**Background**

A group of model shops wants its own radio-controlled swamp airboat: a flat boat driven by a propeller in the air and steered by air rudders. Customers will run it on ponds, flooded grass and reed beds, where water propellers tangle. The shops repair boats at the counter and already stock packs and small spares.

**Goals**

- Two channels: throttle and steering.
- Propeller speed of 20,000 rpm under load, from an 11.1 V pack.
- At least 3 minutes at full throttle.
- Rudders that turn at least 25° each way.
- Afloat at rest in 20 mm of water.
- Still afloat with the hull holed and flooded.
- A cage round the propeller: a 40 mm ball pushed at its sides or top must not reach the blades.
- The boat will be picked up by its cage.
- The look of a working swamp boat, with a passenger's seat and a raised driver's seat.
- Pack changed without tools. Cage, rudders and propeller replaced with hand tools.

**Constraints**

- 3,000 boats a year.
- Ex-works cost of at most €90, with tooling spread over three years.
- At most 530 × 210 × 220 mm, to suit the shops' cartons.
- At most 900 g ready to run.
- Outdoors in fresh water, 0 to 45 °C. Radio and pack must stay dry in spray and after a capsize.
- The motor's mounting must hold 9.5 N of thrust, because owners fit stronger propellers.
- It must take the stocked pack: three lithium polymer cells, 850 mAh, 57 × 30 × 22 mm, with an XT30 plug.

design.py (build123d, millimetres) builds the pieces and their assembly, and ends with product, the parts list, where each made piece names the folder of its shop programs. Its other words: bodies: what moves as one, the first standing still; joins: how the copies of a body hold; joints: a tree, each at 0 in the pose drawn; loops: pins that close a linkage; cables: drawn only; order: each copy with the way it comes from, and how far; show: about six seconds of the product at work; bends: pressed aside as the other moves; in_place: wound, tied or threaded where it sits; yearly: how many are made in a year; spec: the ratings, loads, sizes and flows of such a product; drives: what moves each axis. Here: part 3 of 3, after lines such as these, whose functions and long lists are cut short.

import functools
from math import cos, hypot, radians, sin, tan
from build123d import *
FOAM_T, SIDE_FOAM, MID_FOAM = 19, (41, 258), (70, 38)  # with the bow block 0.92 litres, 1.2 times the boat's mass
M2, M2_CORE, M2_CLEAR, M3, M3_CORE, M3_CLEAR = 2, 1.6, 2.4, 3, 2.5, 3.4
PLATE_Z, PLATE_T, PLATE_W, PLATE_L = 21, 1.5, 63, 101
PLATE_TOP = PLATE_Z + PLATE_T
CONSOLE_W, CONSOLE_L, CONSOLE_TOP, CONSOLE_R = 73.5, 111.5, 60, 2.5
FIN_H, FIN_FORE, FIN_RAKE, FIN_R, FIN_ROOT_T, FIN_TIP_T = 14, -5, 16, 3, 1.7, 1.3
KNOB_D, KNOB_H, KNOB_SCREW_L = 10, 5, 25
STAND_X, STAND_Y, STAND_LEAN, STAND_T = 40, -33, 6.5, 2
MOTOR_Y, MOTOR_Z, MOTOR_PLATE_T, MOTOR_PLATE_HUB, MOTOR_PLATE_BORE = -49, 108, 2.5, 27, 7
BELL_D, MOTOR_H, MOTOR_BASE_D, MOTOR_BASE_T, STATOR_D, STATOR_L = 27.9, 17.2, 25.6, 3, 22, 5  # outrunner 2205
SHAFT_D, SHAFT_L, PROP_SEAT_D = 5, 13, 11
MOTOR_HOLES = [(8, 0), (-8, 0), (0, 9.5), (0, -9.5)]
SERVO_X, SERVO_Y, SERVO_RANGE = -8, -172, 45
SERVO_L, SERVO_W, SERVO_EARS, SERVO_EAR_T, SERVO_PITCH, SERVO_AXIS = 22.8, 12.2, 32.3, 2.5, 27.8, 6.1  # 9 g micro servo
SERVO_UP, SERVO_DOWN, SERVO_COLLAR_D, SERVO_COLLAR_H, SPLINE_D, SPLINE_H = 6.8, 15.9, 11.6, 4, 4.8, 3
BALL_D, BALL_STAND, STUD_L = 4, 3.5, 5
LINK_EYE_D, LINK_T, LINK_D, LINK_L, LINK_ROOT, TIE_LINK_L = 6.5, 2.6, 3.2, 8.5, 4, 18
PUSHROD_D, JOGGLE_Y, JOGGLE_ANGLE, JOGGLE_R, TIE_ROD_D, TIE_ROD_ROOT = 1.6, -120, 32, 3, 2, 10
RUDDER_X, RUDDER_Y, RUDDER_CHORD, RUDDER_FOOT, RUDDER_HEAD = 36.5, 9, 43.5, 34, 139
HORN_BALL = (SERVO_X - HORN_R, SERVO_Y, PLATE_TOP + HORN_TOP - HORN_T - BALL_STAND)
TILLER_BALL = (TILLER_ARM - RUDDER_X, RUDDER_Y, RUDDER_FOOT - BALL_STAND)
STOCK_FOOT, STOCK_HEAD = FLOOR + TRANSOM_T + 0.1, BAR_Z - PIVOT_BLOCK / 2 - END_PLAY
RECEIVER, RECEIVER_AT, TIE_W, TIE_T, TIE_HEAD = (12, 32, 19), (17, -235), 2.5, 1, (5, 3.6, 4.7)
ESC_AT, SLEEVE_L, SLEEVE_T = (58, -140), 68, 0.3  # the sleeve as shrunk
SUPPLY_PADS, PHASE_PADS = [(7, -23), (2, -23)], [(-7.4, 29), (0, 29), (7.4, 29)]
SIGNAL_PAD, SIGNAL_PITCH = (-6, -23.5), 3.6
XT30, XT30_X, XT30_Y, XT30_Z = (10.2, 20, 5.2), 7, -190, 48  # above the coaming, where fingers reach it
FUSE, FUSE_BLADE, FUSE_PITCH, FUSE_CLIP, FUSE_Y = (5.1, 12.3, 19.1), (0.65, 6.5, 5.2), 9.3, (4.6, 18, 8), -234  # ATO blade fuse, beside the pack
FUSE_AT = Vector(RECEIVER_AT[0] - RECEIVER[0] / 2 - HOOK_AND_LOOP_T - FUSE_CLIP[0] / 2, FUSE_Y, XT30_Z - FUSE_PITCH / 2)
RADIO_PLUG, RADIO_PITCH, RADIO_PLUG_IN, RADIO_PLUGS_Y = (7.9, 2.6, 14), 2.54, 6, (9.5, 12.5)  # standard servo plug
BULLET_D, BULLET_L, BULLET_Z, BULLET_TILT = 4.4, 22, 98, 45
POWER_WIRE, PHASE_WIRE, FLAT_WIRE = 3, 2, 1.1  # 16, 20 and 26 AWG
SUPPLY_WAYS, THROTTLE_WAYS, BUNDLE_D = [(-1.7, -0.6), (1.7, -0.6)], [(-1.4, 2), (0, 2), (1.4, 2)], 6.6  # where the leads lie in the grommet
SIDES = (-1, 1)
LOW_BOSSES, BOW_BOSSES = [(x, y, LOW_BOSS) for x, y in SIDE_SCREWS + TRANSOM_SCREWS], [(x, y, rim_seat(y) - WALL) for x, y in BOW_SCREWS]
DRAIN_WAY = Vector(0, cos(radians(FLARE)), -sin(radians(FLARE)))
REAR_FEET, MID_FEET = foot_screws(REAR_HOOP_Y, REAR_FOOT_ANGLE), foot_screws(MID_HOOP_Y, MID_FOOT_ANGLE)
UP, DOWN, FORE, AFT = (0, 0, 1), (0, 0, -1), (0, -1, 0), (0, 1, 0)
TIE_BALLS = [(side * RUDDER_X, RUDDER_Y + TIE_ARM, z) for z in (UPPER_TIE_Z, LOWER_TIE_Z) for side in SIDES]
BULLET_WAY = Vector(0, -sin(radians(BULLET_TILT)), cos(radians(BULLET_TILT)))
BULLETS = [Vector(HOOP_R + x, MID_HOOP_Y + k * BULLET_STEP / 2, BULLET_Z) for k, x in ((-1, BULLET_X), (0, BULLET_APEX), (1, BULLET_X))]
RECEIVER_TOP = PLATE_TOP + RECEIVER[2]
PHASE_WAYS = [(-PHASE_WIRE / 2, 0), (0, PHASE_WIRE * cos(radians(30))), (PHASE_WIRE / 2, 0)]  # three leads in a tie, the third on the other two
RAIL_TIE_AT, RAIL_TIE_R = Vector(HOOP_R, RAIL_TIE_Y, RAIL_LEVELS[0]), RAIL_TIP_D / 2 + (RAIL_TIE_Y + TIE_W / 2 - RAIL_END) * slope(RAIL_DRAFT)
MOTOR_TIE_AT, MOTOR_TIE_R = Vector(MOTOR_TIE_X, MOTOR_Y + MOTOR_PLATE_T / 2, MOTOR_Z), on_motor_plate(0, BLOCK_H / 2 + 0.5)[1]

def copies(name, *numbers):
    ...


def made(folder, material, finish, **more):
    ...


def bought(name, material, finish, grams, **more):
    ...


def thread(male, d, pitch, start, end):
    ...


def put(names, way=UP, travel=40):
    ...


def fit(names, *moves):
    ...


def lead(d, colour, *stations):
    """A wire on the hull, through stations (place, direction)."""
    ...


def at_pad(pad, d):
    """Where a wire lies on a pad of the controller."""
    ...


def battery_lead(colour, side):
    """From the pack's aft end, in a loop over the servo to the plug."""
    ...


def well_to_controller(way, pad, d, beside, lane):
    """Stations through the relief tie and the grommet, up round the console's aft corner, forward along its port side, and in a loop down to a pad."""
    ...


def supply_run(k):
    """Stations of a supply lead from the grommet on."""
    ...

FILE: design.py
def plus_leads():
    """From the plug's fore end to the fuse's upper receptacle, and from the lower one to the controller."""
    lower, upper = (FUSE_AT + (0, FUSE_CLIP[1], level * FUSE_PITCH / 2) for level in SIDES)
    return [lead(POWER_WIRE, "red", ((XT30_X - XT30[0] / 4, XT30_Y - XT30[1] / 2, XT30_Z), FORE), (upper, FORE)), lead(POWER_WIRE, "red", (lower, AFT), *supply_run(0))]


def minus_lead():
    """From the plug's fore end, in a loop that lets the plug be lifted out of the well."""
    x, fore, bend = XT30_X + XT30[0] / 4, XT30_Y - XT30[1] / 2, 3 * POWER_WIRE + 0.5
    return lead(POWER_WIRE, "black", ((x, fore, XT30_Z), FORE), ((x, fore - bend, XT30_Z - bend), DOWN), ((x, fore, XT30_Z - 2 * bend), AFT), *supply_run(1))


def radio_pin(plug, k):
    return RECEIVER_AT[0] + k * RADIO_PITCH, RECEIVER_AT[1] + RADIO_PLUGS_Y[plug], RECEIVER_TOP - RADIO_PLUG_IN + RADIO_PLUG[2]


def throttle_core(colour, k):
    """Pulse, 5 V or ground, from the receiver down the well's port side and past the battery's plug to the controller."""
    step = k * FLAT_WIRE
    return lead(FLAT_WIRE, colour, (radio_pin(0, k), UP), ((20 + step, -219, 55), (0.6, 1, 0)), ((24.5 + step, -210, 46), (0.1, 0.6, -1)), ((24.5 + step, -190, 36), AFT),
                *well_to_controller(THROTTLE_WAYS[k + 1], (SIGNAL_PAD[0] + k * SIGNAL_PITCH, SIGNAL_PAD[1]), FLAT_WIRE, CONSOLE_W / 2 + 8 - step, 52))


def servo_core(colour, k):
    """From the servo's foot under the plate, up through its cut corner and forward to the receiver."""
    step = k * FLAT_WIRE
    return lead(FLAT_WIRE, colour, ((SERVO_X + step, SERVO_Y + SERVO_AXIS, PLATE_TOP - SERVO_DOWN + 4), AFT), ((0, -161.5, 11 + step), PORT), ((21, -158, 12 - step), PORT),
                ((28.5 + step, -156.5, PLATE_Z), UP), ((28.5 + step, -166, 29), FORE), ((28.5 + step, -203, 29), FORE), ((28 + step, -215, 44), (-0.1, -0.2, 1)),
                ((23 + step, -220, 54), (-1, -0.4, 0)), (radio_pin(1, k), DOWN))


def controller_phase(k):
    """From the controller up outside the cage's braces to a bullet connector."""
    start, end, step = at_pad(PHASE_PADS[2 - k], PHASE_WIRE), BULLETS[k] + BULLET_WAY * BULLET_L / 2, (k - 1) * (PHASE_WIRE + 0.3)
    mouth = ESC_AT[1] + SLEEVE_L / 2 + 1
    return lead(PHASE_WIRE, "black", (start, AFT), ((start.X, mouth, start.Z), AFT), ((start.X - 2, mouth + 7, 40), UP), ((52 + step, -117, 62), (0, -0.2, 1)),
                ((54 + step, -119, 98 - step), UP), ((68, -114 - step, 112), (1, 0.3, 0)), (end, -BULLET_WAY))


def motor_phase(k):
    """From a bullet connector aft along a rail, past the propeller to the rail's tie, then taut to the tie on the motor plate and into the motor's base."""
    start, (across_tie, up) = BULLETS[k] - BULLET_WAY * BULLET_L / 2, PHASE_WAYS[k]
    rail, plate = RAIL_TIE_AT + (across_tie, 0, RAIL_TIE_R + PHASE_WIRE / 2 + up), MOTOR_TIE_AT + (0, across_tie, MOTOR_TIE_R + PHASE_WIRE / 2 + up)
    return lead(PHASE_WIRE, "black", (start, -BULLET_WAY), (rail + (1, -20, 0), AFT), (rail, AFT), (rail + (-4, 4, 3), (-0.75, -0.15, 0.65)),
                (plate + (12, 1, 0), (-1, -0.15, 0.3)), (plate, STARBOARD), ((9 + across_tie, MOTOR_Y - 1.5, MOTOR_Z + 9 + up), (-1, -0.4, -0.4)))


MOTOR = "brushless outrunner motor 2205, 2300 KV, shaft 5"
SERVO = "hobby servo micro 9 g, waterproof, plastic gears, 0.15 N m, with potentiometer"
SEALANT_KIND, CABLE_TIE = "marine polyurethane sealant", "cable tie 2.5 x 100, nylon, 80 N"
TIE_JOINT, PUSH_JOINT = "nylon ball link M2, long, with 4 mm ball stud", "nylon ball link M1.6, short, with 4 mm ball stud"
STUD_THREAD = [thread(True, M2, 0.4, (0, 0, -BALL_STAND), (0, 0, -BALL_STAND - STUD_L))]
BLACK, WHITE = "black plastic", "white plastic"
STARBOARD, PORT = (-1, 0, 0), (1, 0, 0)
HULL_FOAM = copies("Flotation foam, side", 1, 2) + copies("Flotation foam, middle", 1, 2, 3, 4) + ["Bow block-1"]
DABS = copies("Boss sealant", *range(1, len(LOW_BOSSES) + 1)) + copies("Boss sealant, bow", 1, 2, 3)
DECK_FOAM = copies("Flotation foam, middle", 5, 6)
OUTBOARD = {side: (side * cos(radians(STAND_LEAN)), 0, sin(radians(STAND_LEAN))) for side in SIDES}

product = {
    "name": "RC brushless airboat",
    "yearly": 3000,
    "pieces": {
        "Hull": made("hull", "ABS", WHITE),
        "Deck": made("deck", "ABS", WHITE),
        "Bow block": made("bow_block", "foam", "white foam"),  # closed-cell board, 150 kg/m3
        "Equipment plate": made("equipment_plate", "phenolic laminate", BLACK),
        "Console": made("console", "ABS", BLACK),
        "Gasket frame": made("gasket_frame", "ABS", BLACK),
        "Console gasket": made("console_gasket", "foam", "black foam"),  # self-adhesive, closed-cell EPDM sponge
        "Seat": made("seat", "ABS", BLACK),
        "Seat trestle": made("trestle", "PA6-GF30", BLACK),
        "Dummy controls": made("controls", "TPE", "black rubber"),  # a knock bends them over, and they spring back
        "Cage front": made("cage_front", "PA6-GF30", BLACK),
        "Cage rear": made("cage_rear", "PA6-GF30", BLACK),
        "Stand bracket": made("bracket", "PA6-GF30", BLACK),
        "Stand plate": made("stand_plate", "phenolic laminate", BLACK),
        "Mount block": made("mount_block", "aluminium 6061-T6", "black anodised"),
        "Motor plate": made("motor_plate", "aluminium 6061-T6", "black anodised"),
        "Transom plate": made("transom_plate", "phenolic laminate", BLACK),
        "Pivot block": made("pivot_block", "aluminium 6061-T6", "black anodised"),
        "Starboard rudder": made("starboard_rudder", "ABS", BLACK),
        "Port rudder": made("port_rudder", "ABS", BLACK),
        "Tie rod": made("tie_rod", "stainless steel 304", "stainless steel"),
        "Pushrod": made("pushrod", "stainless steel 304", "stainless steel"),
        "Rod guide": made("rod_guide", "PA6-GF30", BLACK),
        "Speed controller board": made("speed_controller", "FR4", "green"),
        "Potting tray": made("potting_tray", "PA6-GF30", BLACK),
        "Heat spreader": made("heat_spreader", "aluminium 5052-H32", "aluminium"),
        # The motor's two ball bearings, and the servo's motor and gears, aren't drawn
        "Motor base": bought(MOTOR, "aluminium 7075", "#6a3fa8 anodised", 4, threads=[thread(False, M3, 0.5, (x, y, 0), (x, y, MOTOR_BASE_T)) for x, y in MOTOR_HOLES]),
        "Motor stator": bought(MOTOR, "copper on silicon steel", "copper", 12.5),
        "Motor bell": bought(MOTOR, "aluminium and steel", "#6a3fa8 anodised", 12.5, threads=[thread(True, SHAFT_D, 0.8, (0, 0, MOTOR_H), (0, 0, MOTOR_H + SHAFT_L))]),
        "Propeller": bought("three-blade propeller 5 x 4 inch, bore 5", "PC", "#3a3d44 plastic", 4),
        "Propeller nut": {"bought": "ISO7040 M5"},
        "Servo case": bought(SERVO, "pa6, glass-filled", BLACK, 8.3),
        "Servo output": bought(SERVO, "brass", "brass", 0.7, threads=[thread(False, M2, 0.4, (0, 0, SERVO_UP + SERVO_COLLAR_H + SPLINE_H), (0, 0, SERVO_UP + SERVO_COLLAR_H - 1.5))]),
        "Servo horn": bought("single-arm servo horn, 21-tooth spline", "pom", WHITE, 0.4),
        "Tie ball": bought(TIE_JOINT, "stainless steel", "stainless steel", 0.5, threads=STUD_THREAD),
        # The links' nylon shanks grip the rods' threads as a lock nut does; their holes are drawn at the thread's size
        "Tie link": bought(TIE_JOINT, "PA6", BLACK, 0.2, threads=[thread(False, TIE_ROD_D, 0.4, (TIE_LINK_L, 0, 0), (TIE_ROD_ROOT - 0.6, 0, 0))]),
        "Pushrod ball": bought(PUSH_JOINT, "stainless steel", "stainless steel", 0.5, threads=STUD_THREAD),
        "Pushrod link": bought(PUSH_JOINT, "PA6", BLACK, 0.1, threads=[thread(False, PUSHROD_D, 0.35, (LINK_L, 0, 0), (LINK_ROOT - 0.6, 0, 0))]),
        "Battery": bought("lithium polymer battery 3S 11.1 V 0.85 Ah 45C, XT30 lead and balance plug", "lithium polymer", "#2a2a2e plastic", 70),
        "Battery pad": bought("self-adhesive hook-and-loop pad 18 x 50", "nylon fabric", "black fabric", 1),
        "Battery plug": bought("XT30 plug and socket, keyed, 30 A", "PA6", "yellow plastic", 2),
        "Battery fuse": bought("ATO blade fuse 30 A, 32 V", "PA6", "green plastic", 1.4),
        "Fuse receptacle": bought("fully insulated crimp receptacle for a 5.2 x 0.65 fuse blade, 16 AWG, 30 A", "tinned brass", "blue plastic", 1),

        "Fuse pad": bought("self-adhesive hook-and-loop pad 6 x 12", "nylon fabric", "black fabric", 0.1),
        "Receiver": bought("2.4 GHz radio receiver, 3 channels, 5 V, with fail-safe and wire aerial", "ABS", "#30343a plastic", 7),
        "Radio plug": bought("keyed three-pin servo plug, 2.54 pitch", "PA6", BLACK, 0.3),
        "Thermal pad": bought("self-adhesive thermal pad 20 x 46 x 0.5", "acrylic thermal tape", "grey rubber", 0.8),
        "Lead tie": bought(CABLE_TIE, "pa66", BLACK, 0.3, flexible=True),
        "Rail tie": bought(CABLE_TIE, "pa66", BLACK, 0.2, flexible=True),
        "Motor tie": bought(CABLE_TIE, "pa66", BLACK, 0.3, flexible=True),
        "Relief tie": bought(CABLE_TIE, "pa66", BLACK, 0.3, flexible=True),
        "Receiver tie": bought(CABLE_TIE, "pa66", BLACK, 0.3, flexible=True),
        "Controller sleeve": bought("heat-shrink sleeve 43 flat, cut 75 long, 105 C", "PVC", "#2f7fd0 plastic", 2, flexible=True),
        "Controller potting": bought("two-part polyurethane potting compound, 0.7 W/mK", "polyurethane rubber", "black rubber", 16),
        "Controller tape": bought("double-sided foam tape 19 x 50 x 1", "foam", "grey foam", 0.3),
        "Bullet connector": bought("3.5 mm gold bullet connector pair in heat-shrink, 40 A", "brass", "#55565a plastic", 1.3),
        "Bellows": bought("snap-in pushrod bellows with a grooved neck, for a 10 mm hole in a 1.5 mm panel and a 1.6 rod, EPDM, greased lip", "rubber EPDM", "white rubber", 0.6, flexible=True),
        "Grommet": bought("push-in rubber sealing grommet for a 12 mm hole, 12 x 8, 1.5 mm panel", "rubber EPDM", "white rubber", 0.7, flexible=True),
        "Rim sealant": bought(SEALANT_KIND, "polyurethane rubber", "white rubber", 6),
        "Boss sealant": bought(SEALANT_KIND, "polyurethane rubber", "white rubber", 0.1),
        "Boss sealant, bow": bought(SEALANT_KIND, "polyurethane rubber", "white rubber", 0.06),
        "Lead sealant": bought(SEALANT_KIND, "polyurethane rubber", "white rubber", 0.2),
        "Drain bung": bought("model boat drain bung for a 6 mm hole, with pull tab", "silicone", "white rubber", 0.3),
        **{f"Flotation foam, {where}": bought(f"expanded polystyrene board, 25 kg/m3, {FOAM_T} x {wide} x {long}", "expanded polystyrene foam", "white foam", round(25e-6 * FOAM_T * wide * long, 1))
           for where, (wide, long) in (("side", SIDE_FOAM), ("middle", MID_FOAM))},
        "Thumb screw": bought("knurled nylon thumb screw M3 x 25, head 10 x 5", "PA6", WHITE, 0.6, threads=[thread(True, M3, 0.5, (0, 0, 0), (0, 0, -KNOB_SCREW_L))]),
        "Insert": {"bought": "INSERT M3x4"},
        "Side screw": {"bought": "TAPPING 2.2x32", "material": "stainless steel", "finish": "stainless steel"},
        "Transom screw": {"bought": "TAPPING 2.2x22", "material": "stainless steel", "finish": "stainless steel"},
        "Long screw": {"bought": "TAPPING 2.2x9.5", "material": "stainless steel", "finish": "stainless steel"},
        "Short screw": {"bought": "TAPPING 2.2x6.5", "material": "stainless steel", "finish": "stainless steel"},
        "Cage screw": {"bought": "TAPPING 1.7x9.5", "material": "stainless steel", "finish": "stainless steel"},
        "Foot screw": {"bought": "TAPPING 1.7x6.5", "material": "stainless steel", "finish": "stainless steel"},
        "Mount screw, thread lock": {"bought": "ISO4762 M2x6", "material": "stainless steel", "finish": "stainless steel"},
        "Motor screw, thread lock": {"bought": "ISO7380 M3x5", "material": "stainless steel", "finish": "stainless steel"},  # 2.5 deep: the windings lie 3 behind the base
        "Horn screw, thread lock": {"bought": "ISO7045 M2x5", "material": "stainless steel", "finish": "stainless steel"},
        "Servo screw": {"bought": "ISO7045 M2x8", "material": "stainless steel", "finish": "stainless steel"},
        "Set screw, thread lock": {"bought": "ISO4026 M3x3", "material": "stainless steel", "finish": "stainless steel"},
        "Lock nut": {"bought": "ISO10511 M2", "material": "stainless steel", "finish": "stainless steel"},
        "Rudder pin": {"bought": "ISO2338 2x14", "material": "stainless steel", "finish": "stainless steel"},
    },
    "bodies": {
        "hull": ["Hull-1"],
        "propeller": ["Motor bell-1", "Propeller-1", "Propeller nut-1"],
        "horn": ["Servo output-1", "Servo horn-1", "Horn screw, thread lock-1", "Pushrod ball-1", "Lock nut-1"],
        "pushrod": ["Pushrod-1", *copies("Pushrod link", 1, 2)],
        "starboard rudder": ["Starboard rudder-1", *copies("Rudder pin", 1, 3), *copies("Tie ball", 1, 3), "Pushrod ball-2", "Lock nut-2"],
        "port rudder": ["Port rudder-1", *copies("Rudder pin", 2, 4), *copies("Tie ball", 2, 4)],
        "upper tie rod": ["Tie rod-1", *copies("Tie link", 1, 2)],
        "lower tie rod": ["Tie rod-2", *copies("Tie link", 3, 4)],
    },
    "joins": [
        *[[foam, "Hull-1", "glue"] for foam in HULL_FOAM], *[[foam, "Deck-1", "glue"] for foam in DECK_FOAM],
        *[[seal, shell, "glue"] for seal in ("Rim sealant-1", *DABS) for shell in ("Hull-1", "Deck-1")],
        ["Drain bung-1", "Hull-1", "press"],
        *[[insert, "Deck-1", "press"] for insert in copies("Insert", 1, 2)],  # knurled, and melted in
        ["Bellows-1", "Deck-1", "snap"],
        ["Grommet-1", "Deck-1", "snap"], ["Lead sealant-1", "Grommet-1", "glue"],
        ["Gasket frame-1", "Console-1", "glue"], ["Console gasket-1", "Gasket frame-1", "glue"],  # the frame's joint is filled with acrylic adhesive, all round and at both tubes
        ["Battery pad-1", "Equipment plate-1", "glue"], ["Battery pad-1", "Battery-1", "glue"],  # two glued halves that pull apart, drawn as one
        ["Fuse pad-1", "Receiver-1", "glue"], ["Fuse pad-1", "Fuse receptacle-1", "glue"],  # the same
        ["Receiver tie-1", "Receiver-1", "tie"], ["Receiver tie-1", "Equipment plate-1", "tie"],
        ["Controller tape-1", "Deck-1", "glue"], ["Controller tape-1", "Controller sleeve-1", "glue"],
        ["Controller sleeve-1", "Potting tray-1", "crimp"],  # shrunk on with hot air
        *[["Controller potting-1", other, "glue"] for other in ("Potting tray-1", "Speed controller board-1")],
        ["Thermal pad-1", "Speed controller board-1", "glue"], ["Thermal pad-1", "Heat spreader-1", "glue"],
        *[[plug, "Receiver-1", "press"] for plug in copies("Radio plug", 1, 2)],  # the grip of their sprung contacts
        *[["Battery fuse-1", clip, "press"] for clip in copies("Fuse receptacle", 1, 2)],  # the same
        *[["Lead tie-1", other, "tie"] for other in ("Cage front-1", *copies("Bullet connector", 1, 2, 3))],
        ["Rail tie-1", "Cage rear-1", "tie"], ["Motor tie-1", "Motor plate-1", "tie"],
        ["Seat-1", "Console-1", "glue"], ["Dummy controls-1", "Console-1", "glue"],
        *[[trestle, other, "glue"] for trestle in copies("Seat trestle", 1, 2) for other in ("Console-1", "Seat-2")], ["Seat trestle-1", "Seat trestle-2", "glue"],
        *[[pin, "Starboard rudder-1", "glue"] for pin in copies("Rudder pin", 1, 3) + copies("Tie ball", 1, 3)],
        *[[pin, "Port rudder-1", "glue"] for pin in copies("Rudder pin", 2, 4) + copies("Tie ball", 2, 4)],
    ],
    "joints": [
        {"name": "propeller", "type": "hinge", "on": "hull", "moves": "propeller", "at": [0, MOTOR_Y, MOTOR_Z], "axis": AFT},
        {"name": "steering", "type": "hinge", "on": "hull", "moves": "horn", "at": [SERVO_X, SERVO_Y, PLATE_TOP + SERVO_UP + SERVO_COLLAR_H], "axis": UP, "range": [-SERVO_RANGE, SERVO_RANGE]},  # the radio's full throw; the linkage runs free for 10 degrees more each way
        {"name": "pushrod", "type": "hinge", "on": "horn", "moves": "pushrod", "at": HORN_BALL, "axis": UP},
        {"name": "starboard rudder", "type": "hinge", "on": "hull", "moves": "starboard rudder", "at": [-RUDDER_X, RUDDER_Y, STOCK_FOOT], "axis": UP},
        {"name": "port rudder", "type": "hinge", "on": "hull", "moves": "port rudder", "at": [RUDDER_X, RUDDER_Y, STOCK_FOOT], "axis": UP},
        {"name": "upper tie rod", "type": "hinge", "on": "starboard rudder", "moves": "upper tie rod", "at": TIE_BALLS[0], "axis": UP},
        {"name": "lower tie rod", "type": "hinge", "on": "starboard rudder", "moves": "lower tie rod", "at": TIE_BALLS[2], "axis": UP},
    ],
    "loops": [
        {"between": ["pushrod", "starboard rudder"], "at": TILLER_BALL, "axis": UP},
        {"between": ["upper tie rod", "port rudder"], "at": TIE_BALLS[1], "axis": UP},
        {"between": ["lower tie rod", "port rudder"], "at": TIE_BALLS[3], "axis": UP},
    ],
    "bends": [["Bellows-1", "Pushrod-1"]],
    "drives": [
        {"joint": "propeller", "by": ["Motor stator-1", "Motor bell-1"], "rated": 0.06, "peak": 0.1, "speed": 120000},
        {"joint": "steering", "by": ["Servo case-1", "Servo output-1"], "rated": 0.05, "peak": 0.15, "speed": 500},
    ],
    # Supply: 11.1 V from the 3S pack, 38 A at most, through the XT30 plug (the only switch), a 30 A blade fuse that is changed under the console, and 16 AWG leads to the controller.
    # The pack is a bare model-sport pack: it comes out to be charged, through its balance plug.
    # Controller, 30 A, with a surge diode: its bridge drives the motor through three phase leads and bullet connectors; it reads the rotor from their back voltage.
    # It reads its current on a shunt and cuts each pulse at 28 A; after 0.3 s at that limit (a propeller in the water) it stops the motor until the throttle is closed, and radio and steering stay alive.
    # 5 V, 1 A from the controller's regulator feeds the receiver along the throttle lead, and from there the servo (0.7 A at stall) with its potentiometer.
    # The controller stops the motor when the signal is lost, and at 3.2 V a cell; resistors hold its bridge off while its processor is in reset.
    "cables": [
        battery_lead("red", -1), battery_lead("black", 1),
        *plus_leads(), minus_lead(),
        *[throttle_core(colour, k) for k, colour in enumerate(("white", "red", "black"), -1)],
        *[servo_core(colour, k) for k, colour in enumerate(("orange", "red", "brown"), -1)],
        *[controller_phase(k) for k in range(3)],
        *[motor_phase(k) for k in range(3)],
    ],
    "order": [
        {"put": ["Hull-1"]},
        put("Drain bung-1", DRAIN_WAY, 15),
        put(HULL_FOAM, travel=60),
        {"put": DABS, "in_place": "poured"},
        {"group": "deck", "steps": [
            {"put": ["Deck-1"]},
            put(DECK_FOAM, DOWN),
            {"put": ["Rim sealant-1"], "in_place": "poured"}]},
        put("@deck", travel=60),
        put(copies("Side screw", *range(1, 7)) + copies("Long screw", 1, 2, 3)),
        put("Transom plate-1"),
        put(copies("Transom screw", 1, 2)),
        put(copies("Insert", 1, 2)),
        {"group": "radio tray", "steps": [
            {"put": ["Equipment plate-1"]},
            put(["Servo case-1", "Servo output-1"]),
            put(copies("Servo screw", 1, 2)),
            put(copies("Lock nut", 3, 4), DOWN),
            put(["Receiver-1", "Battery pad-1"]),
            put("Fuse pad-1", STARBOARD, 10),
            {"put": ["Receiver tie-1"], "in_place": "tied"}]},
        put("@radio tray", travel=50),
        put(copies("Short screw", 1, 2)),
        fit(["Bellows-1"], (0, 8, 0), (0, 0, 40)),
        fit(["Pushrod-1"], (0, 36, 0), (0, 0, 40)),
        fit(["Pushrod link-1", "Pushrod ball-1"], (0, -8, 0), (0, 0, 40)),
        put(["Pushrod link-2", "Pushrod ball-2"], AFT, 20),
        put("Servo horn-1"),
        put(["Horn screw, thread lock-1", "Lock nut-1"]),
        put("Rod guide-1"),
        put(copies("Short screw", 3, 4)),
        {"group": "motor stand", "steps": [
            {"put": ["Motor plate-1"]},
            put(["Motor base-1", "Motor stator-1", "Motor bell-1"], FORE),
            put(copies("Motor screw, thread lock", 1, 2, 3, 4), AFT),
            put(copies("Mount block", 1, 2), FORE),
            put(copies("Mount screw, thread lock", 5, 6, 7, 8), AFT),
            put("Stand plate-1", OUTBOARD[-1]),
            put(copies("Mount screw, thread lock", 1, 2), OUTBOARD[-1]),
            put("Stand plate-2", OUTBOARD[1]),
            put(copies("Mount screw, thread lock", 3, 4), OUTBOARD[1]),
            put(copies("Stand bracket", 1, 2), DOWN),
            put(copies("Short screw", 5, 6, 7), OUTBOARD[-1]),
            put(copies("Short screw", 8, 9, 10), OUTBOARD[1])]},
        put("@motor stand"),
        put(copies("Long screw", 4, 5, 6, 7), travel=15),
        put("Propeller-1", FORE, 20),
        put("Propeller nut-1", FORE, 20),
        *[step for name, low in (("Starboard", 1), ("Port", 2)) for step in (
            {"group": f"{name} blade", "steps": [{"put": [f"{name} rudder-1"]}, put(f"Rudder pin-{low}", DOWN)]},
            put(f"@{name} blade"))],
        put("Lock nut-2"),
        {"group": "cage", "steps": [
            {"put": ["Cage rear-1"]},
            put("Cage front-1", FORE),
            put(copies("Cage screw", 1, 2, 3), FORE, 15),
            put("Pivot block-1", STARBOARD, 20),
            put("Pivot block-2", PORT, 20),
            put(copies("Set screw, thread lock", 1, 2), travel=10)]},
        put("@cage", travel=170),
        *[put(f"Foot screw-{n}", way, 10) for n, (_, way) in enumerate(REAR_FEET + MID_FEET, 1)],
        put("Rudder pin-3", travel=20), put("Rudder pin-4", travel=20),  # through the lugs, into seats that have had their drop of glue
        *[{"group": f"{name} link", "steps": [
            {"put": [f"Tie rod-{n}"]},
            put([f"Tie link-{2 * n - 1}", f"Tie ball-{2 * n - 1}"], STARBOARD, 15),
            put([f"Tie link-{2 * n}", f"Tie ball-{2 * n}"], PORT, 15)]} for name, n in (("upper", 1), ("lower", 2))],
        put("@upper link", travel=20),
        fit(["@lower link"], (0, 0, -8), (0, 40, 0)),
        {"group": "controller", "steps": [
            {"put": ["Potting tray-1"]},
            put("Speed controller board-1"),  # its leads, still without plugs, are drawn out through the tray's holes as it goes down
            put("Thermal pad-1"),
            put("Heat spreader-1"),
            {"put": ["Controller potting-1"], "in_place": "poured"},
            put("Controller sleeve-1", AFT, 70),
            put("Controller tape-1", DOWN)]},
        fit(["@controller"], (0, 0, 20), (0, -50, 0), (0, 0, 40)),
        fit(["Grommet-1"], (0, 8, 0), (0, 0, 40)),  # it goes on the leads before their plugs do; plugs and receptacles pass the bare hole, and it snaps in behind them
        {"put": ["Relief tie-1"], "in_place": "tied"},
        {"put": ["Lead sealant-1"], "in_place": "poured"},
        *[put(bullet, PORT, 30) for bullet in copies("Bullet connector", 1, 3, 2)],
        {"put": ["Lead tie-1", "Rail tie-1", "Motor tie-1"], "in_place": "tied"},
        put(copies("Radio plug", 1, 2)),
        put("Battery-1"),
        put("Battery plug-1"),
        {"group": "fuse", "steps": [{"put": ["Battery fuse-1"]}, put(copies("Fuse receptacle", 1, 2), AFT, 10)]},
        put("@fuse"),
        {"group": "console", "steps": [
            {"put": ["Console-1"]},
            put("Gasket frame-1", DOWN),
            put("Console gasket-1", DOWN),
            put("Seat trestle-1"),
            put("Seat trestle-2"),
            put(copies("Seat", 1, 2)),
            put("Dummy controls-1")]},
        put("@console", travel=60),
        fit(copies("Thumb screw", 1, 2), (0, 0, KNOB_SCREW_L + FIN_H + 2), (-60, 0, 0)),
    ],
    "show": [
        {"move": {"propeller": 720}, "seconds": 1.2},
        {"move": {"propeller": 1800, "steering": SERVO_RANGE}, "seconds": 1.3, "steady": True},
        {"move": {"propeller": 3600, "steering": -SERVO_RANGE}, "seconds": 2.2, "steady": True},
        {"move": {"propeller": 4680, "steering": 0}, "seconds": 1.3, "steady": True},
    ],
    "spec": {
        "size": [479.5, 188.5, 196], "volts": 11.1,
        "grams": 740,
        "use": "boat, outdoor, wet", "celsius": [0, 45], "rpm": 20000,
        "loads": [{"on": "Motor base-1", "newtons": 9.5, "way": FORE}],  # the most thrust that the motor is rated for; this propeller gives 6 N
        "work": [{"drive": "steering", "by": "motor", "out": "starboard rudder", "travel": 56, "newtons": 40, "rated": 150}],
    },
}
